Subject: Powered forearm prostheses for people who have lost both hands

Dear colleagues,

I buy prostheses for a public health service. Our fitting centres see people who have lost both hands below the elbow. Each needs a left and a right myoelectric forearm prosthesis with a five-fingered hand, to eat, dress, carry things and work at a desk. We will tender for 100 pairs a year. Bids are ranked on price plus five years of repairs, so our technicians must be able to change a finger with hand tools.

Each hand must carry 2 kg in a closed grip and 0.8 kg on the thumb alone, and keep its hold if the power fails. Every fingertip must press with at least 7 N, and the fingers must go from open to a fist within 1.5 s. Wearers lean on the palm when they stand up: allow 150 N, 85 mm from the wrist joint. A knock must not break a finger. The wrist is set by hand, with a helper if need be. It should bend at least 40 degrees either way from straight, and turn through 250.

The hand may be 90 mm wide across the palm, without the thumb, and 205 mm long from the palm's base to the open fingertips. One arm may weigh 1.2 kg. A charge must last 16 hours and 1,000 grips, and be restored overnight by our 5 V, 1.5 A leads. Cells must meet IEC 62133. One switch must stop all movement.

We supply casts of each wearer's forearms. We want no harness: the arm hangs from the elbow, and above its bony points our first wearer's arms are 62 mm wide. Our skin electrodes measure 27 x 18 x 10 mm and give 0 to 5 V.

We can pay 14,000 euros a pair. Your maker is a small precision machine shop without gear-cutting machines, and this volume repays only a few simple moulds.

Kind regards,
Head of prosthetics purchasing

## Design

**What the hand has to bear**

Three loads size this arm. The payload is 20 N in the grip. The lean is 150 N at 85 mm, or 12.8 N m at the wrist. The third is whatever a knock does to a finger, which I can't predict and so have to limit.

**Where six motors go**

I want one motor for each finger and two for the thumb, to swing and to bend it. The obvious place is the palm, with screws pushing rods to the fingers. A 10 mm motor with its gearhead is 30 mm long. A thrust bearing, a nut and 11 mm of stroke on an 8 mm crank bring that to about 52 mm. Between the wrist yoke and the little finger's knuckle I have 47 mm, and the control board and swing motor need that room too. So each finger carries its motor in its first segment, and the palm keeps only the swing drive.

The grip must hold without current. A brake behind each motor would lengthen a segment that is already full: 45 mm of frame, with the next joint 54 mm from the knuckle. A worm needs no brake. I fix a 20-tooth wheel in the knuckle and let a single-start worm in the finger walk round it. With module 0.5 and a 6 mm worm, the lead angle is atan(0.5/6) = 4.8 degrees, which locks with friction above about 0.08.

The tip needs no motor of its own. Two steel links cross from the knuckle to the tip, which curls from 27 to 113 degrees as the knuckle turns through 90. The price is leverage. At the open fingertip the load works on 54 cos 27 + 41 x 2 = 130 mm, so 7 N asks 0.91 N m. An 80:1 gearhead gives 1600:1 in all. At 22 percent efficiency the motor must give 2.6 mN m, or 0.79 A, and I set the limit at 0.9 A: 1.04 N m and 8 N. A 125:1 head would be stronger, but at 51 degrees a second it takes 1.8 s to make a fist. The 80:1 head runs at 80, and takes 1.1 s running free.

For the thumb the choice turns round. 0.8 kg at up to 81 mm from the swing axis is 0.64 N m. The 80:1 head is rated at 0.53 and the 125:1 at 0.82, so both thumb drives get 125:1, limited to 0.6 A.

**Letting go before something breaks**

A worm that can't be driven backwards passes every knock into its teeth. So the wheel sits on a greased 1:12 taper of its pivot pin, drawn in by two nested disc springs. Pressed 0.1 mm they pull with 2 x 1420 x 0.1 = 284 N, and at friction 0.12 the finger slips at 2.0 N m, about 15 N on its open tip. The thumb, which four fingers can press on, is set to 2.7 N m. Even one closed finger carrying the whole payload sees about 1.5 N m.

At slip the worm pushes axially with 2.0/0.005 = 400 N, and 550 N in the thumb. Two bronze bushes take this, one in each direction, and keep it off the gearhead. One is screwed in and sets the end float. The wheel is phosphor bronze and the worm hardened 420 stainless. The shop can't hob, so the wheel's gaps are milled on a dividing head. I make the bronze teeth about 0.15 mm thicker and the steel thread as much thinner.

**A wrist that takes a lean**

Rotation can be a friction joint. The payload, up to 88 mm off the forearm's axis, asks 1.7 N m, and the hand's own weight brings that to about 2. A wave spring pressing 400 N on a phenolic washer should hold 2.7 if washer and bush together rub at 0.44, where 2 asks 0.33, and two shims allow for wear. Flexion can't work that way: 12.8 N m would need nearly five times the spring. It gets a positive lock instead. Two 2.5 mm hardened pins sit in notches 13 mm from the axle and share 980 N.

To change the angle, the hand is pulled 3 mm against a spring that gives at about 37 N. A heavy bag could do the same by accident, so the axle's ends are sprung buttons whose collars bar the pull until both are pinched. The notches are 18 degrees apart. The yoke tilts the palm back by 9, so the six places lie at 9, 27 and 45 degrees either way.

The lean then bends the palm's chassis where it leaves the yoke: 150 x 58 = 8,700 N mm, on the 22 mm width ahead of the step there and the 3.5 mm thickness behind it, is about 194 MPa. 6061 would leave little over, so chassis, yoke, bow and finger frames are 7075-T6, which yields at about 500. The two M3 screws there bear about 1,240 N each, and yield at about 3,000.

**Making 100 pairs**

Every socket follows one limb, so moulds are out, and hand-laid carbon costs hours at each fitting. I print sockets, shells and covers in PA12 powder: 2 mm for the inner socket and 2.5 for the shell. The inner socket's wings close to 62 mm above the elbow. Its 60 mm neck sits in a bulkhead of the shell about 118 mm ahead of its four screws, so it can't rock.

To keep the price down, both hands share fingers, thumb drives, wrist and a symmetrical control board. Only the chassis, the palm and back covers and the thumb carrier's cover are mirrored. Five of a hand's six drive frames are one part. Metal parts are milled from bar or turned, and many of their inside corners have a 1.7 mm radius for the cutter. Flat steel parts are laser-cut. Four silicone moulds make the sleeve, two fingertips and the thumb shell, which are stretched on. Ribs hold the sleeve and the fingertips, and a boss on its hub holds the thumb shell.

**Wires across moving joints**

Each motor has two 0.6 mm high-flex cores. In a finger they wind on the frame's eye between the knuckle's cheeks at a radius of 4.9 mm, eight diameters. A fist draws in 4.9 x 1.57 = 7.7 mm, out of a springy turn in the palm. Supply and signals pass through the middle of the wrist, with one loose turn behind it for the twist.

Two 2 Ah pouch cells in series give 7.4 V. All drives at their limits take 4 x 0.9 + 2 x 0.6 = 4.8 A, and the cells are rated 6 A. I buy them with their protection circuits and thermistors.

**Building and mending it**

Each finger is built and its clutch set on the bench, then fixed to the chassis by two M2.5 screws. The wrist, swing drive and palm cover go on first, then fingers, thumb, board and back cover. To change a finger, a technician takes off the back cover, pulls one plug and undoes two screws. The hand leaves the socket by six radial screws.

**Check against the brief**

- 2 kg in the grip, 0.8 kg on the thumb: met by calculation. That the worms hold under vibration, and that the wrist's friction joint reaches 2.7 N m, is to be tested.
- Fingertip force: met by calculation, 8 N at the open finger, where it is lowest, with the motor at its current limit. The 22 percent efficiency is to be tested.
- Fist in 1.5 s: not shown. 1.1 s is at free-running speed, and the 0.45 A reckoned below must cost no more than a quarter of that speed. This has to be worked out from the motor's winding resistance.
- 150 N lean: the metal parts worked out here hold on paper. The hollow wrist axle bears about 180 MPa. In 303 stainless, which yields at some 240, that would be a margin of 1.3 under someone who may fall if it bends, so the axle is 17-4PH, aged to H1150, which yields at 725: a margin of 4. The nickel silver buttons in its ends carry the same load, so they are turned from hard-drawn bar. They, the printed shell, the palm cover and the covers' screws are to be proof-loaded.
- Knocks: the clutch limits those that turn a joint between its stops, but its torque depends on the grease. A sideways knock, or one against a stop, goes straight into fork and frame, which I have yet to work out. Thumb wheel teeth reach an estimated 450 MPa at slip against a yield of 500, the drive's weakest place. Taper friction of 0.133 instead of 0.12 would use that up, so the wheel must be wider or the clutch set lower before release. To be tested.
- Wrist: met, 45 degrees either way and 290 of turn. There is no lock at dead straight.
- Size: met, about 80 mm wide and 183 long.
- Mass: estimated at 1.0 kg an arm, to be weighed.
- Charge: electronics take about 0.4 Ah in 16 hours. 1,000 grips at 4 x 0.45 A for 2.3 s take 1.2 Ah, and bending the thumb each time adds 0.3. That leaves 0.1 of the 2 Ah while the cells are new, and misses once they fade to 80 percent. So they must grow to about 2.4 Ah, and the cradle with them. To be tested.
- Overnight charging: met. 14.8 Wh at 7.5 W is two hours before losses. Each arm comes with a short adapter cord, not modelled yet, from the plug on the buyer's lead to a magnetic one that suits the arm's contact. The brief doesn't name the lead's plug, so I ask the buyer which it is before I order the cords.
- IEC 62133: to be confirmed by the cell supplier's certificate.
- One switch: met for each arm, whose switch cuts all six drives. Missed for the pair: no single switch stops both arms. That would take a radio link between them, which the model doesn't have, and I would have to work out what each arm does when the link drops. So I first ask the buyer whether a switch on each arm will do.
- Electrodes and no harness: windows and wings are provided, and the 0 to 5 V is divided to 0 to 3 V. Comfort and hold are to be tested on the wearer.
- Finger change with hand tools: met.
- Price: not costed. Shared parts, printed nylon, few moulds and no encoders serve it. Five years of repairs aren't costed either: the life of motors, worms and leads over 1.8 million grips has to be tested first.

One more open point and two trade-offs remain. The joints are open and greased, so the hand must be kept from water and grit. Eating won't allow that, so it needs seals or a glove, which aren't in the model. Without encoders, travel is reckoned from motor voltage, current and time and zeroed on a metal stop at each full opening. And a wearer with two prostheses will probably need a helper to pinch and pull the wrist.

design.py (build123d, millimetres) builds the pieces and their assembly, and ends with product, the parts list, where each made piece names the folder of its shop programs. Its other words: bodies: what moves as one, the first standing still; joins: how the copies of a body hold; joints: a tree, each at 0 in the pose drawn; stops: copies that meet at the end of a range; loops: pins that close a linkage; couples: gears, screws, belts and cables; springs: their two ends; cables: drawn only; order: each copy with the way it comes from, and how far; show: about six seconds of the product at work; stands: false if it is held, hung or bolted down; mounted: what a wall, door or bench holds; yearly: how many are made in a year; spec: the ratings, loads, sizes and flows of such a product; drives: what moves each axis; tools: tool points with their payload; tolerances: datums, sizes and fits that matter, by piece. Part 1 of 4:

FILE: design.py
"""A left and a right myoelectric forearm prosthesis: socket, lockable wrist, and a hand with six worm drives."""

import functools
import math
from bisect import bisect
from collections import defaultdict
from itertools import accumulate

from build123d import *


PITCH = {1.6: 0.35, 2: 0.4, 2.5: 0.45, 3: 0.5}  # ISO metric coarse threads
PASS = {1.6: 1.8, 2: 2.2, 2.5: 2.7, 3: 3.4}  # clearance holes
FORMED_PILOT = 1.35  # for a thread-forming screw 1.6 in nylon
SINK = 5.6  # head of ISO 10642 M2.5
PLAY = 0.04  # running fits, taken off the shaft
TIGHT, PIVOT_TIGHT, DOWEL_TIGHT = 0.03, 0.04, 0.02  # press fits: added to a bush under and over 6 mm, taken off the reamer for a dowel
LEAD_IN = 0.3
PIN_THREAD, CARRIER_THREAD, LINK_THREAD, SPIGOT_THREAD, RING_THREAD, YOKE_THREAD = 5.5, 5.5, 4, 7.5, 6.5, 7.5  # depths of blind threads
CUTTER_R = 1.7  # inside corners left by the mill
PRINT_GAP, BOND_GAP = 0.3, 0.2  # a side, round sintered pieces

# Worm drive. The pivot is the frame's Y axis; the worm lies along X below it.
MODULE, TEETH, PRESSURE, ROOT_FILLET = 0.5, 20, 20, 0.12  # hard-drawn bronze, yield 500 MPa: a root bears 220 in a grip, and 330 (thumb 450) when the clutch slips
WORM_D, WHEEL_W, BACKLASH = 6, 4, 0.02
THICKER, THROAT_R = 0.15, 5.25  # the bronze tooth gains what the steel thread gives up; the gaps curve round the worm with this radius at the pitch circle
CENTRES = (MODULE * TEETH + WORM_D) / 2
LEAD = math.pi * MODULE
LEAD_ANGLE = math.degrees(math.atan(MODULE / WORM_D))  # under 5 degrees: the worm locks itself
THREAD_HALF, NECK_D, COLLAR_D, COLLAR_L, COLLAR_X, JOURNAL_D, NOSE_D, WORM_END = 2.8, 4.6, 5.8, 0.7, 5.2, 2.5, 4, 8.5
ADJUST_D, ADJUST_PITCH, ADJUST_DEPTH, ADJUST_END, ADJUST_PILOT, ADJUST_RELIEF, ADJUST_SLOT = 8, 0.75, 3.7, 9.5, 0.9, 1.1, (0.8, 0.9)  # the screw bush, M8 x 0.75
MOTOR_D, MOTOR_L, GEARHEAD_L, MOTOR_X, TERMINAL_ROOM = 10, 30, 14, 9.6, 1.6
SHAFT_D, SHAFT_FLAT, SHAFT_L, SHAFT_HOLE = 2.5, 0.75, 5, 4  # the flat, 2 wide and 3.6 deep in the hardened worm, bears 150 MPa at the current limit
SHAFT_PILOT, SHAFT_PILOT_X, CHIP_ROOM = 1.95, (SHAFT_D / 2 - SHAFT_FLAT) / 2, 1.2  # drilled for the broach
PIVOT_D, PIVOT_END_D, SPACER_D = 5, 4, 5.5  # the pin's journal and stem, and the spacer on the stem, which is the other journal
PIVOT_HEAD_D, PIVOT_HEAD_SEAT, PIVOT_HEAD_H, PIVOT_CENTRE = 6.3, 6.4, 0.8, 1.8
CHEEK_SQUARE, SQUARE_PLAY, PIN_FLOAT = (PIVOT_HEAD_SEAT, PIVOT_D), 0.03, 0.3  # the broached hole, across corners and flats, in which the pin can slide so far either way
SQUARE_FLAT, SQUARE_BAND = (PIVOT_D - SQUARE_PLAY) / 2, 0.01  # each flat of the pin from its axis, plus or minus
# Slip clutch: two nested disc springs draw the pin's greased taper into the wheel. The screw is set, with threadlocker, until a finger slips at 2.0 N m and a thumb joint at 2.7.
TAPER, TAPER_END, TAPER_TIGHT, TAPER_FRICTION = 1 / 12, 1.7, 0.015, 0.12
DISC_OD, DISC_ID, DISC_T, DISC_FITTED, DISC_FREE, DISC_RATE, DISCS = 8, 4.2, 0.4, 0.5, 0.6, 1420, 2  # DIN 2093 A 8; the rate is one spring's, in N/mm
CLUTCH_SET = {"Finger": 0.1, "Thumb": 0.14}  # how far the springs are pressed
DISC_SEAT_D, DISC_SEAT, WAFER_D, WAFER_H, WAFER_L = 8.2, 1.7, 7, 0.8, 5
BUSH_D, BUSH_FLANGE_D, BUSH_FLANGE_T, BUSH_SEAT_D, THRUST_D, THRUST_FLANGE_D, THRUST_FLANGE_T = 6.6, 7.4, 0.5, 7.6, 5, 7.1, 0.8
ROOT_HALF, TUBE_HALF, SLOT_HALF, EYE_R = 4.4, 5.8, 2.15, 4.6
RAMP_R = 5  # from the frame's top up to its eye
TAIL_X, TAIL_TOP, ROOT_BOTTOM, CAVITY_X, CAVITY_D, SLOT_END = -7.5, -4.1, -12.4, -5, 7.3, 6.7
TUBE_X, FRAME_END, FRAME_TOP, TUBE_R = 8.5, 45, 1, 4
SHOULDER_X, OVERRUN = 6.65, 2  # the tube's slanted shoulder stops on the knuckle or the thumb's carrier, so many degrees past each end of the range
STOP_PIN, STOP_PIN_D, STOP_PIN_L, LUG_L, LUG_ROOT = (-6.5, -2.6), 2.5, 20, 7, 1.25  # a pin across the thumb's fork stops the frame's lug when open, and its tail when shut
MOTOR_SCREW_X, FRAME_TAPS = 12.5, (22, 43.1)
LEAD_HOLE, LEAD_HOLE_D, LEAD_SLOT, LEAD_FLOOR = (MOTOR_X + MOTOR_L + TERMINAL_ROOM / 2, 3), 3, 1.7, -6.2  # opens behind the motor; the leads are laid in through the slot with their plug on
CORE_D, HARNESS_D, LEAD_ROOM = 0.6, 1.4, 1.6  # a motor's two high-flex cores, each of the three strands through the wrist, and the height of a lead's way
PLUG_HOLE_D, PLUG_BUSH_BORE = 4.4, 3.5  # passes a motor's plug, or the wrist's bundle of 3.0
LEAD_BUSH_BORE, LEAD_BUSH_L, CARRIER_BUSH_L, YOKE_BUSH_L = 1.5, 4, 4.6, 18  # slit silicone sleeves, put in after the leads
FRAME_TILT = 5  # the worm's axis rises toward the middle joint
VOLTS, MOTOR_RATED, TORQUE_PER_AMP, MOTOR_RPM = 7.4, 0.0015, 0.0033, 21300  # N m for good, N m an ampere, and running free
EFFICIENCY = 0.73 * 0.3  # gearhead, and worm with its bushes
GEARHEADS = {"Finger": (80, 0.9), "Thumb": (125, 0.6)}  # ratio, and the amperes at which the bridge limits
MOST_AMPS = 4 * GEARHEADS["Finger"][1] + 2 * GEARHEADS["Thumb"][1]  # all six drives of a hand at their limits

# Finger
FIRST_L, TIP_L, KNUCKLE_RANGE, TIP_OPEN = 54, 41, 90, 27
CHEEK_IN, KNUCKLE_HALF, KNUCKLE_TOP, KNUCKLE_BOTTOM, KNUCKLE_EDGE = 4.5, 8, 6.6, -7.6, 0.7
KNUCKLE_SEAM_X, KNUCKLE_SEAM = -12.5, 0.3
FORK_FLOOR, BLOCK_BACK, NOSE_STEP = -14, -16.5, [(3.4, 10), (3.4, -1.6), (1.4, -10), (15, -10), (15, 10)]
TANG_END, TANG_TOP, TANG_BOTTOM, TANG_SCREWS = -31, 3, -2, (-21.7, -27.6)
LINK_ROOT, LINK_TIP = (7.6, 4.2), (8.2, -4)  # the link's pins, on the knuckle and on the tip frame
LINK_T, LINK_W, LINK_Y, LINK_EYE_R, LINK_BOW = 1.21, 2.2, 5.87, 2.2, 1  # each buckles at 220 N, twice what it bears when the clutch slips in a fist
LINK_AXLE_D, LINK_HEAD_D, LINK_HEAD_H, LINK_PIN_D, LINK_PIN_L = 2.8, 3.6, 0.9, 2, 18
TIP_IN, TIP_HALF, TIP_FLOOR, TIP_WEB = 7.15, 8.65, 11.8, 13.6
STRETCH = 0.2  # rubber is moulded this much under what it grips, a side
RIB_DEPTH, SLEEVE_RIB_X, TIP_RIB_X = 0.8, 30, 23.4  # ribs in the rubber snap into grooves
CORE_END, CORE_HALF, CORE_H, CORE_ROOT = 27, 4, 2.4, 1.3  # the tip frame inside the rubber
AXLE_D, MIDDLE_BUSH_D, MIDDLE_BUSH_HALF, HEAD_EDGE, TIP_SINK = 4, 5.6, TIP_IN - 0.1, 0.6, 4.8
PLUG_L, LOCK_HOLE, LOCK_DEPTH, LINK_PLAY = FRAME_END - MOTOR_X - MOTOR_L - TERMINAL_ROOM, 2.1, 2.5, 0.03
MIDDLE = (FIRST_L * math.cos(math.radians(FRAME_TILT)), -FIRST_L * math.sin(math.radians(FRAME_TILT)))  # the middle joint on the frame
FRAME_SIDE = [(TAIL_X, ROOT_BOTTOM, 1.7), (TUBE_X + 1, ROOT_BOTTOM), (TUBE_X + 1, FRAME_TOP), (0, FRAME_TOP), (0, TAIL_TOP), (TAIL_X, TAIL_TOP, 0.8)]
KNUCKLE_SIDE = [(TANG_END, TANG_BOTTOM), (BLOCK_BACK, TANG_BOTTOM, CUTTER_R), (BLOCK_BACK, KNUCKLE_BOTTOM), (1, KNUCKLE_BOTTOM, 4), (7.6, 1), (11.6, KNUCKLE_TOP, 2.2),
                (BLOCK_BACK, KNUCKLE_TOP), (BLOCK_BACK, TANG_TOP, CUTTER_R), (TANG_END, TANG_TOP)]
HEAD_SIDE = [(FRAME_END, -7.6), (47.8, -7.6, 2), (51.5, -11.8, 4), (56.5, -11.6, 4), (63.5, -6.5, 3), (60, 0.2, 5), (FRAME_END, 1.1)]
TIP_SIDE = [(-3.6, -4, 3.4), (8.6, -6.4, 2.2), (12.6, -CORE_H, CUTTER_R), (CORE_END, -CORE_H, 2), (CORE_END, CORE_H, 2), (TIP_WEB, CORE_H, CORE_ROOT), (TIP_WEB, 4.2), (-3.6, 3.5, 3.4)]
# Lofted bodies are rows of x, y0, y1, z0, z1, fullness of the section, and its lean across y.
SLEEVE_ROWS = [(8, -8.9, 8.9, -14.8, 7.2, 4.6), (28, -8.9, 8.9, -14.8, 5.8, 3.5), (49, -8.8, 8.8, -14.8, 3, 3.5)]
SLEEVE_SIDE = [(9.6, -16), (42.2, -16), (47, 4), (47, 9), (15.8, 9), (11, -2)]
LINK_WAY = [(8, -10.6), (39.5, -10.6), (45, -12.4), (50, -12.4), (50, -4), (18, 2.3), (8, 7)]  # flares at both lips, where the links cross them in mid-stroke
LEAD_WAY, LEAD_WAY_HALF, LEAD_WAY_Y = [(8, 0), (50, 0), (50, 1.4), (8, 5.6)], 2, (-1.5, 4.2)
LEAD_Y, TROUGH_W, TROUGH_Z, TROUGH_NOSE = 3.3, 1.8, 8.2, -7.5  # the lead's trough over the knuckle, and where its floor starts to curve down
LEAD_GUIDE_X, LEAD_GUIDE_HALF, LEAD_GUIDE_WALL = -6, 6.2, 0.8
SLACK_AT, SLACK_R = (-24.5, -1.5), 5.9  # one heat-set turn of the lead over the tang, with the finger open; a fist draws it in to 4.7
TIP_ROWS = [(TIP_WEB, -8.6, 8.6, -7.6, 6.4, 2.8), (19, -8.2, 8.2, -7.8, 6.4, 2.6), (23, -7.8, 7.8, -7.8, 6.2, 2.4), (TIP_L, -7.6, 7.6, -7.6, 6, 2.3)]
LITTLE_SHORT = 6
TIP_DOME, TIP_HEEL, TIP_NAIL = 14, [(TIP_WEB - 1, -2.4), (19, -9.5), (TIP_WEB - 1, -9.5)], [(27, 8), (30.5, 4.2, 4), (45, 1.4), (45, 8)]

# Thumb
SWING_X, SWING_Y, SWING_Z, SWING_RANGE = 43, -19, -13.5, (10, 80)
THUMB_OUT, THUMB_SKEW, THUMB_RANGE, THUMB_L = 30, 28, (-55, 5), 75
FORK_HALF, FORK_IN, FORK_BACK, FORK_SEAT, FORK_EDGE, FORK_CORNER = 10.5, 7.2, -9.6, -14.6, 1.5, 2.5
FORK_GROOVE_L, FORK_GROOVE_W, FORK_GROOVE_DEPTH = 13.8, 4.8, 1.6  # keeps the leads under the sweep of the frame's tail
CARRIER_TOP, CARRIER_HALF, CARRIER_WEB, CARRIER_SCREW, CARRIER_HEEL, CARRIER_NOSE = 12, 5.5, 9.2, 6.6, (-8, -5.5), 10.3
FORK_SIDE = [(-12.2, CARRIER_TOP - THUMB_OUT), (9, CARRIER_TOP - THUMB_OUT), (9, -8, 6), (5, 6, 5), (-12.2, 5, 4)]
BARREL_R, BARREL_HALF, BARREL_EDGE, BARREL_ARC, RECESS_GAP, RECESS_ANGLE = 16, 13.5, 3, (-104, 91), (2.2, 1.8), 19
RECESS_LIP = (2, 0.5)  # width and height of the bead round the recess
THUMB_ROWS = [(-10, -9, 9, -14.5, 9.2, 3.4), (16, -10.2, 10.2, -14.3, 8.8, 3), (46, -10.8, 10.8, -12, 8, 2.8), (58, -10.8, 10.8, -10, 7.6, 2.6), (THUMB_L, -10, 10, -8, 6, 2.5)]
THUMB_DOME, THUMB_ROOT_X, THUMB_ROOT_HALF, THUMB_SHOULDER, THUMB_ROOF, SPINE_HALF, SPINE_END = 10, -3.8, 7, 12, 5.8, 4.5, 24
HUB_TOP = [(THUMB_ROOT_X, 7.6), (THUMB_SHOULDER, 5.9)]
HUB_SIDE = [*HUB_TOP, (THUMB_SHOULDER, -10), (3, -10, 3), (THUMB_ROOT_X, -3, 4)]
NAIL_X, NAIL_L, NAIL_W, NAIL_DEPTH, NAIL_Z, NAIL_FLARE = 63, 21, 17, 0.5, 6, 4  # its outline lies at NAIL_Z, and its edge slopes
GREASE_SEAT, GREASE_BOSS_D = 8.7, 3.8
THUMB_HEEL = [(THUMB_ROOT_X, 8.3), (-0.8, 10), (THUMB_ROOT_X, 10)]  # clears the fork's back when the thumb is open

# Palm of the left hand: x toward the fingers, the thumb at -y, z through the back of the hand; the wrist's axle is the origin.
KNUCKLES = {"index": (107, -29.1, -3), "middle": (110, -9.7, -5.5), "ring": (104, 9.7, -10.5), "little": (91, 29.1, -13)}
FINGER_PITCH = 19.4
PALM_ROWS = [(18, -31, 31, -29.5, 19.5, 3.2, 0), (42, -35, 36.5, -28, 17.5, 3.6, -0.05), (58, -37.5, 39.5, -27, 14.5, 4, -0.1), (75, -39.4, 39.8, -25, 10.5, 4.6, -0.155),
             (90, -39.6, 39.6, -22.5, 6.3, 5, -0.19), (118, -39, 39, -18.5, 2, 5, -0.2)]
PALM_EDGE, COVER_WALL, SEAM_GAP = 8, 1.6, 0.3
SEAM = [(-45, 30), (-20, 30), (-20, 10), (-8, -3), (2, -14), (45, -14)], [(-45, 30), (-34, 30), (-34, -3), (-8, -8), (2, -14), (45, -14)]  # across the palm, at its base and at the knuckles
VISOR_Z, VISOR_X, TOOTH_X, TOOTH_Z, SIDE_END = 9.2, -3, -4, -10.4, -16.7  # where the covers end, from each knuckle's pivot
VISOR_LIP, VISOR_RUN, VISOR_RISE = 1, 8, {"index": 4.5, "middle": 5, "ring": 7.5, "little": 10}  # the back slopes down to a thin lip over each knuckle
VISOR_PAD = [(SIDE_END, LEAD_GUIDE_HALF + PRINT_GAP), (LEAD_GUIDE_X + PRINT_GAP, LEAD_GUIDE_HALF + PRINT_GAP), (LEAD_GUIDE_X + PRINT_GAP, CHEEK_IN), (VISOR_X, CHEEK_IN),
             (VISOR_X, FINGER_PITCH / 2), (SIDE_END, FINGER_PITCH / 2)]  # backs the middle finger's lip, round its lead guide, where the hand's back falls away toward the ring finger
PLATE_TOP, PLATE_BOTTOM, SEAT_Z, CHASSIS_BACK, YOKE_BACK, PAD_T = -12.5, -18, SWING_Z - FRAME_TOP, 20, 27, 5
YOKE_SCREWS = [(23.5, -8.5), (23.5, 8.5)]
BACK_SCREWS, BACK_POST_D, BACK_POST_FLOOR = [(31.5, 18), (53.2, 23), (75, -3.6)], 7, 3
PALM_SCREWS, PALM_BOSS_D, PALM_INSERT_L = [(31.5, 7), (52.4, 16.4), (75, -9.8)], 6.5, 3  # all beside the board
STANDOFFS, STANDOFF_L = [(52.5, 10), (68, 10), (68, -16)], 16
BOARD_X, BOARD_Y, BOARD_T, BOARD_R = (34, 71), (-20, 14), 1.2, 2
PLUG_X, PLUG_Y = (43, 60.5), 6  # motor plugs on the side edges and on the front edge

# Wrist, along the forearm's X axis, about the flexion axle
HAND_TILT, LOCK_STEP, LOCKS, PULL, TURN_RANGE = 9, 18, (-2, 3), 3, 290
BOW_R, TRACK_R, LOCK_R, LOCK_PIN_D, LOCK_PIN_L, NOTCH_W, BOW_IN, BOW_OUT = 16.3, 14.3, 13, 2.5, 12, 2.6, 5.2, 9.2
BOW_RIM, BOW_FIELD_Z, BOW_FIELD_DEPTH, BOW_EDGE = 1.5, 7, 0.8, 0.6
BOW_EDGE_END = -4.1  # the chamfer stops short of the flange
FLANGE_D, FLANGE_X, SOCKET_FACE = 38, -7.2, -9.5
SPIGOT_D, SPIGOT_BORE, RING_D, RING_L, RING_SEAT_D, RING_SEAT = 25, 10, 46, 12, 36, 1.3
WRIST_BUSH_D, WRIST_BUSH_L, WRIST_BUSH_RIM, WRIST_BUSH_WALL = 28, 11.5, 35, 1.5  # flanged composite bush 25 x 28 x 11.5
# The wrist's brake: 400 N on the lining holds 2.7 N m, and payload and hand ask 2. Each shim taken out adds 0.5 N m, or makes up for 0.3 of wear.
WAVE_ID, WAVE_OD, WAVE_T, WAVE_TURNS, WAVES, WAVE_FITTED, WAVE_FREE = 28.5, 35, 0.4, 3, 4, 2.5, 4.1  # nested wave spring, 250 N/mm
WASHER_ID, WASHER_OD, WASHER_T, PRESSURE_ID, PRESSURE_T, PRESSURE_EAR = 26, 35, 1.5, 25.3, 0.91, (21.5, 9)
SHIMS, SHIM_T, SHIM_ID, SHIM_OD = 2, 0.3, 12.6, 24.6
RETAINER_R, RETAINER_T, RETAINER_SCREW_R, STOP_R, STOP_DEPTH = 18, 1.52, 8.8, 20.1, 7
COIL_R, COIL_X, COIL_RISE = 15, -35.5, 0.4  # one loose turn of the hand's cable takes up the wrist's twist and bend, and lets the hand be drawn out to its plugs
GROMMET_HOLE, GROMMET_BORE, GROMMET_D, GROMMET_LIP, GROMMET_PANEL = 8, 5, 12, 1.8, 1.5  # rubber grommet 8 x 5 for a 1.5 mm panel; the plugs pass its hole one by one
RING_SCREW_X, RING_SCREW_STEP, RING_SCREW_TIP = -14, 27, 17.3
WRIST_AXLE_D, AXLE_HALF, YOKE_HALF, YOKE_GAP, YOKE_NOSE = 6, 11.4, 13.4, 0.2, 3
# The axle's ends are two sprung buttons. Their collars sit in the side plates and hold the hand against a pull, until both are pinched.
BUTTON_D, BUTTON_TRAVEL, BUTTON_PROUD, BUTTON_FOOT = 4, 1.7, 0.5, 5.5
CATCH_D, CATCH_SEAT_D, CATCH_DEPTH, CATCH_FLOOR, CATCH_REAMED = 5.7, 5.9, 1.4, 3, 3.6
CATCH_OD, CATCH_WIRE, CATCH_COILS, CATCH_FITTED, CATCH_FREE, CATCH_POCKET = 2.8, 0.4, 8, 7, 9, 3  # a button's spring: 4.7 N, and 8.7 pressed
SIDE_PLATE_T, SIDE_PLATE_EDGE, SIDE_SCREW, SLOT_W, SLOT_EDGE = 2.28, 0.4, (11.5, 6), 4.2, 0.3
SLOT_L = PULL - (SLOT_W - BUTTON_D) / 2
SIDE_PLATE = [(-13.5, 0, 4.3), (16, -12.2, 3), (16, 12.2, 3)]
SPRING_OD, SPRING_WIRE, SPRING_COILS, SPRING_FITTED, SPRING_FREE, SPRING_X = 6, 0.9, 11, 19, 27, 4.8  # with the buttons pinched it gives at 37 N, and the pins are clear at 48
GUIDE_D, GUIDE_HEAD_D, GUIDE_HEAD_H, GUIDE_SEAT, GUIDE_THREAD, SPRING_BORE = 3.6, 5.8, 3, 2.4, 4.8, 6.4
GUIDE_HOLE = 3.9  # the guide screw passes the yoke freely: side plates and buttons carry the hand's load to the axle
YOKE_TOP, CABLE_Z, CABLE_SLOT, SEAT_HALF = 7.6, 5.2, 2.4, 2.6  # the cable's strands are laid in through the slot

# Forearms, each shaped for its own limb
SHELL_ROWS = {
    "Left": [(-290, -46, 46, -36, 50, 2.1), (-215, -46, 46, -46, 50, 2.1), (-180, -46, 46, -52, 49, 2.1), (-135, -45, 45, -53, 48, 2.1), (-95, -43, 43, -49, 46, 2.1),
             (-50, -39, 39, -42, 39, 2.1), (SOCKET_FACE, -32, 32, -34, 30.5, 2)],
    "Right": [(-290, -45, 45, -49, 53, 2.1), (-215, -45, 45, -46, 56, 2.1), (-160, -44, 44, -42, 57, 2.1), (-115, -42, 42, -40.5, 53.5, 2.1), (-70, -37, 37, -40.5, 41.5, 2.1),
              (-40, -31.5, 31.5, -37, 32, 2), (SOCKET_FACE, -26.5, 26.5, -31.5, 25.4, 2)]}
SHELL_WALL, SHELL_EDGE, COLLAR_DEPTH = 2.5, 1.2, 14.5
BRIM_CUT, BRIM_RISE = ((-289, -55), (-264, 62)), 4
LINER_ROWS = [(-286, 3.2), (-262, 3.2), (-235, 11), (-190, 13), (-160, 14), (-116, 17)]  # x, and how far the inner socket lies under the skin
WING_ROWS = [(-328, 38.5), (-320, 34), (-312, 33), (-300, 38.5)]  # x and half width: two wings close to 62 above the elbow's condyles, which hang the arm, and flare at their tips
WING_END, WING_Z, WING_R, BRIM_EDGE = -326, (-20, 26), 14, 0.8
LINER_WALL, LINER_DOME, LINER_SCREW_X, ELECTRODE_X = 2, 30, -242, -190
LINER_SCREWS, LINER_SEAT, LINER_GAP = (0, -50, -130, -180), 3.5, 0.1  # angles from the thumb's side, and the wall under each head
NECK_OD, NECK_X, BULKHEAD_X, BULKHEAD_WAY = 60, (-136, -120), (-127, -121), 24  # the inner socket's neck sits in a bulkhead of the shell, 120 ahead of the screws; the leads cross it in four ways
ELECTRODE = (27, 18, 10)
CELL, CRADLE_X, CRADLE_WALL, CRADLE_FLOOR, CRADLE_EAR, CELL_SWELL = (52, 10, 34), -114, 1.6, 3, 24, 1  # pouch cell 103450
CELL_END_ROOM, CELL_NOTCH, GUARD_T = 2, (7.6, 2.4), 1.2  # between cell and guard, the way out for a cell's leads, and the guard's plate
POWER_BOARD, POWER_GAP, POWER_SCREW, POWER_POST_D = (40, 34), 3, 14.8, 5  # across the cradle's mouth, where fingers reach its plugs through the wrist's opening
POWER_PLUGS = {"cell 1": (5.2, 13.5), "cell 2": (-5.2, 13.5), "open": (-15.5, 10), "close": (15.5, 10), "power": (-6.8, -6), "signal": (-6, -13.9),
               "switch": (13, -13.9), "charge": (5.5, -13.9), "key": (-14.5, -13.9)}
POWER_PITCH, POWER_PLUG_H, CHARGE_PLUG_H, SIGNAL_PLUG_H, CELL_LEAD_D, CHARGE_LEAD_D = 2.5, 9, 8, 4, 1.3, 1.1  # Nano-Fit, JST EH and JST SH
PANEL, PANEL_R, PANEL_SUNK, PANEL_SCREWS, CHARGE_D, SWITCH_X = (38, 18, 2.4), 4, 2, (28, 12.6), 11.5, -13
SWITCH, LEVER, SWITCH_TRAVEL, SWITCH_PINS, SWITCH_RIB = (3.7, 8.5, 3.5), (1.5, 2, 4), 2, 2.5, 1.2  # slide switch 8.5 x 3.7
TAB, TAB_STEM_D = (10, 5, 3.5), 4

ARMS = {
    "Left": dict(side=1, at=(-228, -30, 269.7), lie=(-10, -5, -15), wrist=54, swing=18, thumb=0, fingers=(5.5, 39.5, 49, 48), ring=100, screws=(16, 16, 16, 12, 12, 12), panel=(-156, 76)),
    "Right": dict(side=-1, at=(113.5, 65, 389.3), lie=(-25.3, 11, -1.5), wrist=18, swing=27, thumb=-10, fingers=(8, 74, 88, 89), ring=23, screws=(12, 10, 8, 8, 8, 8), panel=(-220, -76), tab=(-47, -72))}


def sind(angle):
    return math.sin(math.radians(angle))


def cosd(angle):
    return math.cos(math.radians(angle))


def turn(point, angle):
    """A point of a side view, turned toward the palm."""
    return point[0] * cosd(angle) + point[1] * sind(angle), point[1] * cosd(angle) - point[0] * sind(angle)


def outline(corners, plane):
    """A polygon; a third number rounds its corner."""
    with BuildSketch(plane) as sketch:
        Polygon(*[corner[:2] for corner in corners], align=None)
        for u, v, radius in (corner for corner in corners if len(corner) > 2):
            fillet(sketch.vertices().sort_by_distance((u, v, 0))[0], radius)
    return sketch.sketch


def across(corners, y0, y1, mode=Mode.ADD):
    """A side view (x, z), drawn from y0 to y1."""
    extrude(outline(corners, Plane.XZ.offset(-y0)), amount=y1 - y0, dir=(0, 1, 0), mode=mode)


def upward(corners, z0, z1, mode=Mode.ADD):
    """A plan (x, y), drawn from z0 to z1."""
    extrude(outline(corners, Plane.XY.offset(z0)), amount=z1 - z0, dir=(0, 0, 1), mode=mode)


def block(x0, x1, y0, y1, z0, z1, mode=Mode.ADD, at=Location()):
    with Locations(at * Pos((x0 + x1) / 2, (y0 + y1) / 2, (z0 + z1) / 2)):
        Box(abs(x1 - x0), abs(y1 - y0), abs(z1 - z0), mode=mode)


def pad(length, width, radius, z0, z1, mode=Mode.ADD, at=Location()):
    """A rounded rectangle about the z axis of at."""
    with BuildSketch(Plane(at).offset(z0)) as sketch:
        RectangleRounded(length, width, radius)
    extrude(sketch.sketch, amount=z1 - z0, mode=mode)


def rod(start, along, d, length, mode=Mode.ADD):
    with Locations(Plane(start, z_dir=along)):
        Cylinder(d / 2, length, align=(Align.CENTER, Align.CENTER, Align.MIN), mode=mode)


def hole(mouth, along, d, depth, sink=0.0):
    """A hole from its mouth, with a 90 degree countersink of diameter sink."""
    rod(mouth, along, d, depth, Mode.SUBTRACT)
    if sink:
        with Locations(Plane(mouth, z_dir=along)):
            Cone(sink / 2, d / 4, sink / 2 - d / 4, align=(Align.CENTER, Align.CENTER, Align.MIN), mode=Mode.SUBTRACT)


def tapped(mouth, along, size, depth):
    """A blind thread, with its core hole two pitches deeper."""
    hole(mouth, along, size, depth)
    hole(mouth, along, size - PITCH[size], depth + 2 * PITCH[size])


def turned(profile, axis=Axis.Z, mode=Mode.ADD):
    """A profile of (radius, place along the axis), revolved."""
    corners = profile if axis == Axis.Z else [(along, r) for r, along in profile]
    revolve(outline(corners, Plane.XZ), axis, mode=mode)


def flatted(plane, d, flat, length, mode):
    """A round with one flat, which faces the plane's -x."""
    with BuildSketch(plane) as sketch:
        Circle(d / 2)
        with Locations((-flat - d / 2, 0)):
            Rectangle(d, d, mode=Mode.SUBTRACT)
    extrude(sketch.sketch, amount=length, mode=mode)


def squared(plane, d, flats, length, mode):
    """A round with four flats."""
    with BuildSketch(plane) as sketch:
        Circle(d / 2)
        Rectangle(flats, flats, mode=Mode.INTERSECT)
    extrude(sketch.sketch, amount=length, mode=mode)


def hexagon(top, flats, depth, mode=Mode.SUBTRACT):
    with BuildSketch(Plane.XY.offset(top)) as sketch:
        RegularPolygon(flats / 2, 6, major_radius=False)
    extrude(sketch.sketch, amount=-depth, mode=mode)


ON_PIVOT = Plane((0, 0, 0), x_dir=(0, 0, -1), z_dir=(0, 1, 0))  # wheel and pin in their fork


def pivot_seat(half):
    """One cheek of a fork takes the pin's head and square, the other its stem, disc springs and screw."""
    squared(ON_PIVOT.offset(-half), *CHEEK_SQUARE, half, Mode.SUBTRACT)
    hole((0, -half, 0), (0, 1, 0), PIVOT_HEAD_SEAT, PIVOT_HEAD_H + PIN_FLOAT)
    hole((0, half, 0), (0, -1, 0), PIVOT_END_D, half)
    hole((0, half, 0), (0, -1, 0), DISC_SEAT_D, DISC_SEAT)


def rib_groove(x, z):
    """A round groove across the top face at z."""
    hole((x, -10, z + CUTTER_R - RIB_DEPTH), (0, 1, 0), 2 * CUTTER_R, 20)


def side_edges(part, half):
    return [edge for face in part.faces().filter_by(Axis.Y) if abs(abs(face.center().Y) - half) < 1e-6 for edge in face.outer_wire().edges()]


def section(x, y0, y1, z0, z1, n, lean):
    """The outline across X at x. n: 2 is an ellipse, 6 nearly square."""
    y, z, half, edges = (y0 + y1) / 2, (z0 + z1) / 2, (y1 - y0) / 2, []
    for high in (z1 - z, z0 - z):
        fine = []
        for k in range(401):
            wide = half * math.copysign(abs(cosd(0.45 * k)) ** (2 / n), cosd(0.45 * k))
            fine.append(Vector(x, y + wide, z + lean * wide + high * (abs(sind(0.45 * k)) ** (2 / n) if 0 < k < 400 else 0)))
        run = [0, *accumulate((b - a).length for a, b in zip(fine, fine[1:]))]
        spots = [(bisect(run, s := run[-1] * k / 12) - 1, s) for k in range(1, 12)]
        points = [fine[0], *(fine[i] + (fine[i + 1] - fine[i]) * ((s - run[i]) / (run[i + 1] - run[i])) for i, s in spots), fine[-1]]
        ways = [Vector(0, 0, math.copysign(run[-1] / 12, way * high)) for way in (1, -1)]
        edges.append(Edge.make_spline(points, ways, parameters=list(range(13)), scale=False))
    return Wire(edges)


def closing(row, depth, dome):
    """Rows that close an end over depth: a dome, or a flat with an edge of that radius."""
    x, y0, y1, z0, z1, n, lean = row
    y, z, rows = (y0 + y1) / 2, (z0 + z1) / 2, []
    for f in (0.12, 0.2, 0.3, 0.4, 0.5, 0.6, 0.7, 0.8, 0.87, 0.93, 0.97, 0.99, 1):
        k, edge = (f, 0) if dome else (1, abs(depth) * (1 - f))
        rows.append((x + depth * (1 - math.sqrt(1 - f * f)), y + (y0 - y) * k + edge, y + (y1 - y) * k - edge, z + (z0 - z) * k + edge, z + (z1 - z) * k - edge, n, lean))
    return rows


def even(rows, count):
    """Rows at even steps, on curves that pass through the given ones and never overshoot them."""
    steps = [math.hypot(b[0] - a[0], max(abs(v - u) for u, v in zip(a[1:5], b[1:5]))) for a, b in zip(rows, rows[1:])]
    rates = [[(v - u) / h for u, v in zip(a, b)] for a, b, h in zip(rows, rows[1:], steps)]
    slopes = [rates[0], *([2 * p * q / (p + q) if p * q > 0 else 0 for p, q in zip(a, b)] for a, b in zip(rates, rates[1:])), rates[-1]]
    out = []
    for i in range(count):
        s, k = i * sum(steps) / (count - 1), 0
        while k < len(steps) - 1 and s > steps[k]:
            s, k = s - steps[k], k + 1
        t, h = s / steps[k], steps[k]
        out.append([(1 + 2 * t) * (1 - t) ** 2 * a + t * (1 - t) ** 2 * h * p + t * t * (3 - 2 * t) * b + t * t * (t - 1) * h * q for a, b, p, q in zip(rows[k], rows[k + 1], slopes[k], slopes[k + 1])])
    return out


def lofted(rows, wall=0.0, edge=0, dome=0, count=20):
    """A smooth solid along X, with an edge radius at its start or a dome at its end. With wall: the room inside, which runs past an open end."""
    rows = [(r[0], r[1] + wall, r[2] - wall, r[3] + wall, r[4] - wall, r[5], r[6] if len(r) > 6 else 0) for r in rows]
    first, last = (rows[0][0] + (wall if edge else -bool(wall)), *rows[0][1:]), (rows[-1][0] - (wall if dome else -bool(wall)), *rows[-1][1:])
    rows = (closing(first, edge - wall, False) if edge else [first]) + rows[1:-1] + (closing(last, wall - dome, True)[::-1] if dome else [last])
    return Solid.make_loft([section(*row) for row in even(rows, count)])


def row_at(rows, x):
    fine = even([(*row, 0)[:7] for row in rows], 200)
    k = min(max(bisect([row[0] for row in fine], x), 1), len(fine) - 1)
    t = (x - fine[k - 1][0]) / (fine[k][0] - fine[k - 1][0])
    return [a + t * (b - a) for a, b in zip(fine[k - 1], fine[k])]


def on_skin(rows, x, angle, side=1):
    """A place on a lofted skin, z outward and x toward the hand; the angle runs from the thumb's side toward the palm's."""
    def point(x, angle):
        _, y0, y1, z0, z1, n, _ = row_at(rows, x)
        r = (abs(2 * cosd(angle) / (y1 - y0)) ** n + abs(2 * sind(angle) / (z1 - z0)) ** n) ** (-1 / n)
        return Vector(x, -side * r * cosd(angle), (z0 + z1) / 2 - r * sind(angle))
    along, around = point(x + 1, angle) - point(x - 1, angle), point(x, angle + 1) - point(x, angle - 1)
    return Plane(point(x, angle), x_dir=along, z_dir=around.cross(along) * side).location


def spot(at, x=0.0, y=0.0, z=0.0):
    return (at * Pos(x, y, z)).position


def way(at, x, y, z):
    return (spot(at, x, y, z) - at.position).normalized()


# ---- The worm drive: six in each hand ----

def shoulder(z):
    """A point of the tube's slanted shoulder."""
    return TUBE_X - (TUBE_X - SHOULDER_X) * (FRAME_TOP - z) / (FRAME_TOP + CENTRES + TUBE_HALF), z


RAMP_ANGLE = math.degrees(math.asin((FRAME_TOP + RAMP_R) / (EYE_R + RAMP_R)))  # where the ramp meets the eye
RAMP_X = (EYE_R + RAMP_R) * cosd(RAMP_ANGLE)


def make_drive_frame(stop_lug=False):
    bottom, opened, lug = -CENTRES - TUBE_HALF, FRAME_TILT + OVERRUN - THUMB_RANGE[0], STOP_PIN[1] + STOP_PIN_D / 2
    with BuildPart() as frame:
        across(FRAME_SIDE, -ROOT_HALF, ROOT_HALF)
        rod((0, -ROOT_HALF, 0), (0, 1, 0), 2 * EYE_R, 2 * ROOT_HALF)
        for corner, radius in (((EYE_R, 0, FRAME_TOP), RAMP_R), ((-EYE_R / 2, 0, TAIL_TOP), CUTTER_R)):
            fillet(frame.edges().filter_by(Axis.Y).sort_by_distance(corner)[0], radius)
        if stop_lug:
            across([turn(corner, opened) for corner in ((0, lug), (-LUG_L, lug), (-LUG_L, 0.7), turn((-EYE_R + 0.02, 0), 52))], -ROOT_HALF, ROOT_HALF)
            x, z = turn((-EYE_R, lug), opened)
            fillet(frame.edges().filter_by(Axis.Y).sort_by_distance((x, 0, z))[0], LUG_ROOT)
        extrude(outline([(-TUBE_HALF, bottom, TUBE_R), (TUBE_HALF, bottom, TUBE_R), (TUBE_HALF, FRAME_TOP), (-TUBE_HALF, FRAME_TOP)], Plane.YZ.offset(SHOULDER_X)), amount=FRAME_END - SHOULDER_X, dir=(1, 0, 0))
        for side in (1, -1):
            across([shoulder(bottom), shoulder(FRAME_TOP), (SHOULDER_X, FRAME_TOP)], *sorted((side * ROOT_HALF, side * TUBE_HALF)), Mode.SUBTRACT)
        rib_groove(SLEEVE_RIB_X, FRAME_TOP)
        upward([(TAIL_X - 1, -SLOT_HALF), (SLOT_END, -SLOT_HALF, CUTTER_R), (SLOT_END, SLOT_HALF, CUTTER_R), (TAIL_X - 1, SLOT_HALF)], TAIL_TOP, LUG_L + 1, Mode.SUBTRACT)
        pad(SLOT_END - CAVITY_X, 2 * SLOT_HALF, CUTTER_R, -CENTRES, 0, Mode.SUBTRACT, Pos((SLOT_END + CAVITY_X) / 2, 0, 0))  # room for the wheel
        hole((FRAME_END, 0, -CENTRES), (-1, 0, 0), MOTOR_D, FRAME_END - MOTOR_X, MOTOR_D + 2 * LEAD_IN)
        for d, x in ((ADJUST_D, MOTOR_X - ADJUST_DEPTH), (CAVITY_D, CAVITY_X)):
            hole((FRAME_END, 0, -CENTRES), (-1, 0, 0), d, FRAME_END - x)
        hole((CAVITY_X, 0, -CENTRES), (-1, 0, 0), THRUST_D, CAVITY_X - TAIL_X, THRUST_D + 2 * LEAD_IN)
        for side in (1, -1):
            hole((0, side * ROOT_HALF, 0), (0, -side, 0), BUSH_SEAT_D, BUSH_FLANGE_T)
            hole((0, side * (ROOT_HALF - BUSH_FLANGE_T), 0), (0, -side, 0), BUSH_D, ROOT_HALF, BUSH_D + LEAD_IN)
        for x in (MOTOR_SCREW_X, *FRAME_TAPS):
            hole((x, 0, FRAME_TOP), (0, 0, -1), 2, FRAME_TOP + CENTRES)
        hole((*LEAD_HOLE, FRAME_TOP), (0, 0, -1), LEAD_HOLE_D, FRAME_TOP - LEAD_FLOOR)
        block(LEAD_HOLE[0], FRAME_END, LEAD_HOLE[1] - LEAD_SLOT / 2, LEAD_HOLE[1] + LEAD_SLOT / 2, LEAD_FLOOR, FRAME_TOP, Mode.SUBTRACT)
    return frame.part


def make_thumb_frame():
    return make_drive_frame(stop_lug=True)


BUSH_L, BUSH_R, THRUST_R, THRUST_L = ROOT_HALF - SLOT_HALF, (BUSH_D + PIVOT_TIGHT) / 2, (THRUST_D + TIGHT) / 2, CAVITY_X - TAIL_X
PIVOT_BUSH = [(BUSH_R - LEAD_IN / 2, BUSH_L), (BUSH_R, BUSH_L - LEAD_IN), (BUSH_R, BUSH_FLANGE_T), (BUSH_FLANGE_D / 2, BUSH_FLANGE_T), (BUSH_FLANGE_D / 2, 0)]
THRUST_BUSH = [(JOURNAL_D / 2, THRUST_L), (THRUST_R - LEAD_IN, THRUST_L), (THRUST_R, THRUST_L - LEAD_IN), (THRUST_R, 0), (THRUST_FLANGE_D / 2, 0), (THRUST_FLANGE_D / 2, -THRUST_FLANGE_T), (JOURNAL_D / 2, -THRUST_FLANGE_T)]
PILOT_R, PILOT_END, RELIEF_R = (CAVITY_D - PLAY) / 2, COLLAR_X + ADJUST_PILOT, ADJUST_D / 2 - 0.7 * ADJUST_PITCH
SCREW_BUSH = [(NOSE_D / 2 + LEAD_IN / 2, COLLAR_X), (PILOT_R - LEAD_IN / 2, COLLAR_X), (PILOT_R, COLLAR_X + LEAD_IN / 2), (PILOT_R, PILOT_END), (RELIEF_R, PILOT_END), (RELIEF_R, PILOT_END + ADJUST_RELIEF),
              (ADJUST_D / 2, PILOT_END + ADJUST_RELIEF), (ADJUST_D / 2, ADJUST_END), (NOSE_D / 2, ADJUST_END), (NOSE_D / 2, COLLAR_X + LEAD_IN / 2)]


def make_pivot_bush(bore=PIVOT_D):
    with BuildPart() as bush:
        turned([(bore / 2, BUSH_L), *PIVOT_BUSH, (bore / 2, 0)])
    return bush.part


def make_spacer_bush():
    return make_pivot_bush(SPACER_D)


def make_screw_bush():
    """Carries the worm's nose, takes its thrust toward the motor, and sets its end float."""
    with BuildPart() as bush:
        turned(SCREW_BUSH)
        block(-ADJUST_D, ADJUST_D, -ADJUST_SLOT[0] / 2, ADJUST_SLOT[0] / 2, ADJUST_END - ADJUST_SLOT[1], ADJUST_END, Mode.SUBTRACT)
    return bush.part


def make_thrust_bush():
    with BuildPart() as bush:
        turned(THRUST_BUSH)
    return bush.part


WORM_TIP, WORM_ROOT, THRUST_FACE = WORM_D / 2 + MODULE, WORM_D / 2 - 1.25 * MODULE, CAVITY_X + THRUST_FLANGE_T + PLAY
JOURNAL_R, NOSE_R = (JOURNAL_D - PLAY) / 2, (NOSE_D - PLAY) / 2
WORM = [(0, TAIL_X), (JOURNAL_R - LEAD_IN, TAIL_X), (JOURNAL_R, TAIL_X + LEAD_IN), (JOURNAL_R, THRUST_FACE), (NECK_D / 2, THRUST_FACE), (NECK_D / 2, COLLAR_X - COLLAR_L),
        (COLLAR_D / 2, COLLAR_X - COLLAR_L), (COLLAR_D / 2, COLLAR_X), (NOSE_R, COLLAR_X), (NOSE_R, WORM_END - LEAD_IN), (NOSE_R - LEAD_IN, WORM_END), (0, WORM_END)]


def worm_gap(radius):
    """Width of the gap between two threads."""
    return LEAD / 2 + THICKER + BACKLASH + 2 * (radius - WORM_D / 2) * math.tan(math.radians(PRESSURE))


def make_worm():
    """Single start, right-handed; hardened throughout, and its flanks polished."""
    out = WORM_TIP + 0.1
    with BuildPart() as groove:
        gap = outline([(WORM_ROOT, -worm_gap(WORM_ROOT) / 2), (out, -worm_gap(out) / 2), (out, worm_gap(out) / 2), (WORM_ROOT, worm_gap(WORM_ROOT) / 2)], Plane.XZ)
        sweep(gap, Edge.make_helix(LEAD, LEAD, WORM_D / 2), is_frenet=True)
    with BuildPart() as blank:
        Cylinder(WORM_TIP, 2 * THREAD_HALF, rotation=(0, 0, 90))
        for k in range(-3, 3):
            add(Pos(0, 0, k * LEAD) * groove.part, mode=Mode.SUBTRACT)
    with BuildPart() as worm:
        turned(WORM)
        add(blank.part)
        flatted(Plane.XY.offset(WORM_END - SHAFT_HOLE), SHAFT_D, SHAFT_FLAT, SHAFT_HOLE, Mode.SUBTRACT)
        hole((0, 0, WORM_END), (0, 0, -1), SHAFT_FLAT, SHAFT_HOLE, SHAFT_D + 2 * LEAD_IN)
        hole((SHAFT_PILOT_X, 0, WORM_END), (0, 0, -1), SHAFT_PILOT, SHAFT_HOLE + CHIP_ROOM)
    return worm.part


WHEEL_R, WHEEL_TIP, WHEEL_ROOT = (MODULE * (TEETH / 2 + k) for k in (0, 1, -1.25))
GAP_ANGLES = [(k + 0.5) * 360 / TEETH for k in range(TEETH)]
PIN_R, STEM_R, SPACER_R = ((d - PLAY) / 2 for d in (PIVOT_D, PIVOT_END_D, SPACER_D))


def taper_r(z):
    return PIN_R - TAPER * (z + WHEEL_W / 2) / 2


WHEEL_BORE = [(taper_r(z) - TAPER_TIGHT / 2, z) for z in (-WHEEL_W / 2, WHEEL_W / 2)]


def flank(r):
    """A point of the involute: along the middle of a gap, and beside it."""
    involute = lambda r: math.tan(t := math.acos(min(WHEEL_R * cosd(PRESSURE) / r, 1))) - t
    angle = (LEAD / 2 - THICKER + BACKLASH) / (2 * WHEEL_R) - involute(WHEEL_R) + involute(r)
    return r * math.cos(angle), r * math.sin(angle)


def gap_flank():
    """One side of a gap between two teeth, from its floor to beyond the rim."""
    base = WHEEL_R * cosd(PRESSURE)
    with BuildLine(mode=Mode.PRIVATE) as side:
        Line(flank(WHEEL_ROOT), flank(base))
        ThreePointArc(flank(base), flank(WHEEL_R), flank(WHEEL_TIP + 0.05))
    return side.wire()

def make_worm_wheel():
    """Its gaps are throated, so that the teeth curve round the worm, and bear on it near the middle of their width."""
    # The gaps are milled on the dividing head, with a wider throat than a worm hob leaves
    side = gap_flank()
    with BuildPart() as gap:
        with BuildSketch():
            with BuildLine():
                add(side)
                mirror(about=Plane.XZ)
                for end in (side @ 0, side @ 1):
                    Line(end, (end.X, -end.Y))
            make_face()
            fillet(vertices().group_by(Axis.X)[0], ROOT_FILLET)
        revolve(axis=Axis((WHEEL_R + THROAT_R, 0, 0), (0, 1, 0)))
    with BuildPart() as wheel:
        turned([*WHEEL_BORE, (WHEEL_TIP, WHEEL_W / 2), (WHEEL_TIP, -WHEEL_W / 2)])
        with Locations(*(Rot(0, 0, angle) * Rot(-LEAD_ANGLE, 0, 0) for angle in GAP_ANGLES)):
            add(gap.part, mode=Mode.SUBTRACT)
    return wheel.part


def pivot_profile(half, inside):
    """half, inside: where the faces of the fork's cheeks lie."""
    end, square, head = half - WAFER_H - PIN_FLOAT, -inside - PIN_FLOAT, PIVOT_HEAD_D / 2
    return [(0, end), (STEM_R - LEAD_IN / 2, end), (STEM_R, end - LEAD_IN), (STEM_R, TAPER_END), (taper_r(TAPER_END) - 0.1, TAPER_END), (taper_r(TAPER_END - 0.1), TAPER_END - 0.1),
            (PIN_R, -WHEEL_W / 2), (PIN_R, square), (head - LEAD_IN, square), (head, square - LEAD_IN), (head, -half), (0, -half)]


def pivot_pin(half, inside):
    """Its taper carries the wheel, and its square slides in the cheek; the frame turns on the round between them."""
    with BuildPart() as pin:
        turned(profile := pivot_profile(half, inside))
        with BuildSketch(Plane.XY.offset(PIVOT_HEAD_H - half)):
            Circle(PIVOT_HEAD_D)
            Rectangle(PIVOT_D - SQUARE_PLAY, PIVOT_D - SQUARE_PLAY, mode=Mode.SUBTRACT)
        extrude(amount=half - inside - PIVOT_HEAD_H, mode=Mode.SUBTRACT)
        tapped((0, 0, profile[0][1]), (0, 0, -1), 2.5, PIN_THREAD)
        turned([(0, -half), (PIVOT_CENTRE / 2, -half), (0, PIVOT_CENTRE / 2 - half)], mode=Mode.SUBTRACT)
    return pin.part


def make_knuckle_pin():
    return pivot_pin(KNUCKLE_HALF, CHEEK_IN)


def make_thumb_pin():
    return pivot_pin(FORK_HALF, FORK_IN)


def spacer_profile(inside):
    return [(SPACER_R - LEAD_IN / 3, WHEEL_W / 2), (SPACER_R, WHEEL_W / 2 + LEAD_IN / 2), (SPACER_R, inside), (PIVOT_END_D / 2, inside), (PIVOT_END_D / 2, WHEEL_W / 2)]


def make_spacer(inside=CHEEK_IN):
    """Holds the wheel off the cheek, in the middle of the worm, against the pull of the taper."""
    with BuildPart() as spacer:
        turned(spacer_profile(inside))
    return spacer.part


def make_thumb_spacer():
    return make_spacer(FORK_IN)


# ---- Finger: eight, alike but for the shorter little ones ----

def make_knuckle():
    with BuildPart() as knuckle:
        across(KNUCKLE_SIDE, -KNUCKLE_HALF, KNUCKLE_HALF)
        chamfer(side_edges(knuckle, KNUCKLE_HALF), KNUCKLE_EDGE)
        for side in (1, -1):
            across(NOSE_STEP, *sorted((side * TUBE_HALF, side * 10)), Mode.SUBTRACT)  # room for the links
            upward([(KNUCKLE_SEAM_X, side * (KNUCKLE_HALF - KNUCKLE_SEAM)), *((KNUCKLE_SEAM_X + k * KNUCKLE_SEAM, side * KNUCKLE_HALF) for k in (1, -1))], -10, 10, Mode.SUBTRACT)
        block(FORK_FLOOR, 15, -CHEEK_IN, CHEEK_IN, -10, 10, Mode.SUBTRACT)
        pivot_seat(KNUCKLE_HALF)
        hole((LINK_ROOT[0], -TUBE_HALF, LINK_ROOT[1]), (0, 1, 0), LINK_AXLE_D, 2 * TUBE_HALF)
        for x in TANG_SCREWS:
            hole((x, 0, TANG_TOP), (0, 0, -1), PASS[2.5], TANG_TOP - TANG_BOTTOM, SINK)
    return knuckle.part


def make_lead_guide():
    """Bonded on the knuckle. Its trough, which the cover roofs, carries the motor's lead over the sweep of the frame's tail."""
    foot, top, under, inside, lip = KNUCKLE_TOP + BOND_GAP / 2, VISOR_Z - PRINT_GAP, TROUGH_Z - LEAD_GUIDE_WALL, CHEEK_IN + BOND_GAP, FORK_FLOOR + BOND_GAP
    floor = [(BLOCK_BACK, TROUGH_Z), (TROUGH_NOSE + EYE_R, TROUGH_Z, EYE_R), (TROUGH_NOSE + EYE_R, 0), (0, 0), (0, top), (BLOCK_BACK, top)]
    with BuildPart() as guide:
        block(BLOCK_BACK, LEAD_GUIDE_X, -LEAD_GUIDE_HALF, LEAD_GUIDE_HALF, foot, top)
        block(lip + LEAD_GUIDE_WALL, 0, -inside, inside, foot, under, Mode.SUBTRACT)
        block(lip, lip + LEAD_GUIDE_WALL, BOND_GAP - CHEEK_IN, CHEEK_IN - BOND_GAP, foot - LEAD_GUIDE_WALL, foot)
        across(floor, LEAD_Y - TROUGH_W / 2, LEAD_Y + TROUGH_W / 2, Mode.SUBTRACT)
    return guide.part


def make_finger_head():
    """Closes the motor's bore and carries the middle joint."""
    r = (MOTOR_D - PLAY) / 2
    with BuildPart() as plug:
        turned([(0, FRAME_END - PLUG_L), (r - LEAD_IN, FRAME_END - PLUG_L), (r, FRAME_END - PLUG_L + LEAD_IN), (r, FRAME_END), (0, FRAME_END)], Axis.X)
    with BuildPart() as head:
        across(HEAD_SIDE, -TUBE_HALF, TUBE_HALF)
        chamfer(side_edges(head, TUBE_HALF), HEAD_EDGE)
        add(Pos(0, 0, -CENTRES) * plug.part)
        for side in (1, -1):
            hole((MIDDLE[0], side * TUBE_HALF, MIDDLE[1]), (0, -side, 0), MIDDLE_BUSH_D, TUBE_HALF, MIDDLE_BUSH_D + 2 * LEAD_IN)
        hole((FRAME_TAPS[1], 0, MOTOR_D / 2 - CENTRES), (0, 0, -1), LOCK_HOLE, LOCK_DEPTH)
    return head.part


def make_tip_frame():
    with BuildPart() as tip:
        across(TIP_SIDE, -TIP_HALF, TIP_HALF)
        for side in (1, -1):
            block(TIP_WEB, CORE_END, side * CORE_HALF, side * TIP_HALF, -10, 10, Mode.SUBTRACT)
        block(-10, TIP_FLOOR, -TIP_IN, TIP_IN, -10, 10, Mode.SUBTRACT)
        rib_groove(TIP_RIB_X, CORE_H)
        for side in (1, -1):
            hole((0, side * TIP_HALF, 0), (0, -side, 0), PASS[2.5], TIP_HALF, TIP_SINK)
        hole((LINK_TIP[0], -TIP_HALF, LINK_TIP[1]), (0, 1, 0), LINK_PIN_D - DOWEL_TIGHT, 2 * TIP_HALF)
    return tip.part


AXLE_R, MIDDLE_BUSH_R = (AXLE_D - PLAY) / 2, (MIDDLE_BUSH_D + TIGHT) / 2
MIDDLE_BUSH = [(AXLE_D / 2, MIDDLE_BUSH_HALF), (MIDDLE_BUSH_R - LEAD_IN / 2, MIDDLE_BUSH_HALF), (MIDDLE_BUSH_R, MIDDLE_BUSH_HALF - LEAD_IN), (MIDDLE_BUSH_R, -MIDDLE_BUSH_HALF), (AXLE_D / 2, -MIDDLE_BUSH_HALF)]
MIDDLE_AXLE = [(0, TIP_IN), (AXLE_R - LEAD_IN / 2, TIP_IN), (AXLE_R, TIP_IN - LEAD_IN), (AXLE_R, -TIP_IN), (0, -TIP_IN)]
LINK_AXLE_R = (LINK_AXLE_D - PLAY) / 2
LINK_AXLE = [(0, TIP_IN), (LINK_AXLE_R, TIP_IN), (LINK_AXLE_R, -TIP_IN), (LINK_HEAD_D / 2, -TIP_IN), (LINK_HEAD_D / 2, -TIP_IN - LINK_HEAD_H), (0, -TIP_IN - LINK_HEAD_H)]


def make_middle_bush():
    """Stands out of the finger head on both sides, and takes the tip frame's side thrust."""
    with BuildPart() as bush:
        turned(MIDDLE_BUSH)
    return bush.part


def make_middle_axle():
    with BuildPart() as axle:
        turned(MIDDLE_AXLE)
        hole((0, 0, TIP_IN), (0, 0, -1), 2.5, 2 * TIP_IN)
    return axle.part


def make_link_axle():
    with BuildPart() as axle:
        turned(LINK_AXLE)
        tapped((0, 0, TIP_IN), (0, 0, -1), 1.6, LINK_THREAD)
    return axle.part


LINK_L = math.dist(LINK_ROOT, (FIRST_L + turn(LINK_TIP, TIP_OPEN)[0], turn(LINK_TIP, TIP_OPEN)[1]))


def tip_angle(bend):
    """The angle that the links give the middle joint when the knuckle is bent so far."""
    x, z = turn(LINK_ROOT, -bend)
    reach, crank = math.hypot(x - FIRST_L, z), math.hypot(*LINK_TIP)
    spread = math.degrees(math.acos((reach**2 + crank**2 - LINK_L**2) / (2 * reach * crank)))
    return math.degrees(math.atan2(LINK_TIP[1], LINK_TIP[0])) + 180 + math.degrees(math.atan2(z, FIRST_L - x)) - spread


def make_link():
    """Bowed, so that it springs a little under a knock."""
    with BuildPart() as link:
        with BuildSketch():
            with BuildLine():
                ThreePointArc((0, -LINK_W / 2), (LINK_L / 2, -LINK_BOW - LINK_W / 2), (LINK_L, -LINK_W / 2))
                Line((LINK_L, -LINK_W / 2), (LINK_L, LINK_W / 2))
                ThreePointArc((LINK_L, LINK_W / 2), (LINK_L / 2, LINK_W / 2 - LINK_BOW), (0, LINK_W / 2))
                Line((0, LINK_W / 2), (0, -LINK_W / 2))
            make_face()
            with Locations((0, 0), (LINK_L, 0)):
                Circle(LINK_EYE_R)
        extrude(amount=LINK_T)
        fillet([e for e in link.edges().filter_by(Axis.Z) if 1 < e.center().X < LINK_L - 1 and abs(e.center().Y) > 0.1], 1.5)
        for x, d in ((0, LINK_AXLE_D), (LINK_L, LINK_PIN_D + LINK_PLAY)):
            hole((x, 0, 0), (0, 0, 1), d, LINK_T)
    return link.part


def tube_room(x0, x1, gap):
    """The section of the drive frame, and gap more."""
    half, bottom = TUBE_HALF + gap, -CENTRES - TUBE_HALF - gap
    return extrude(outline([(-half, bottom, TUBE_R), (half, bottom, TUBE_R), (half, FRAME_TOP + gap), (-half, FRAME_TOP + gap)], Plane.YZ.offset(x0)), amount=x1 - x0, dir=(1, 0, 0), mode=Mode.PRIVATE)


def sleeve_skin():
    with BuildPart() as skin:
        add(lofted(SLEEVE_ROWS, count=6))
        across(SLEEVE_SIDE, -10, 10, Mode.INTERSECT)
    return skin.part


def sleeve_room():
    with BuildPart() as room:
        add(tube_room(min(LINK_WAY)[0], max(LINK_WAY)[0], -STRETCH))
        rib_groove(SLEEVE_RIB_X, FRAME_TOP)
        across(LINK_WAY, -TIP_IN - 0.1, TIP_IN + 0.1)
        across(LEAD_WAY, *LEAD_WAY_Y)
    return room.part


def make_sleeve():
    with BuildPart() as sleeve:
        add(sleeve_skin())
        add(sleeve_room(), mode=Mode.SUBTRACT)
    return sleeve.part


def fingertip_skin(short=0):
    with BuildPart() as skin:
        add(lofted([(x - short * k / 3, *row) for k, (x, *row) in enumerate(TIP_ROWS)], dome=TIP_DOME))
        for cut in (TIP_HEEL, [(x - short, *rest) for x, *rest in TIP_NAIL]):
            across(cut, -10, 10, Mode.SUBTRACT)
    return skin.part


def fingertip_room():
    with BuildPart() as room:
        high, mouth = CORE_H - STRETCH, CORE_H + CORE_ROOT
        across([(TIP_WEB - 5, -high), (CORE_END, -high, 2), (CORE_END, high, 2), (TIP_WEB + CORE_ROOT, high), (TIP_WEB, mouth), (TIP_WEB - 5, mouth)], STRETCH - CORE_HALF, CORE_HALF - STRETCH)
        rib_groove(TIP_RIB_X, CORE_H)
    return room.part


def make_fingertip(short=0):
    with BuildPart() as tip:
        add(fingertip_skin(short))
        add(fingertip_room(), mode=Mode.SUBTRACT)
    return tip.part


def make_little_fingertip():
    return make_fingertip(LITTLE_SHORT)


# ---- Thumb ----

SWING_STOPS = 90 - SWING_RANGE[0] + OVERRUN, 90 - SWING_RANGE[1] - OVERRUN  # the frame's angle where the carrier's heel meets its shoulder, and the nose its top
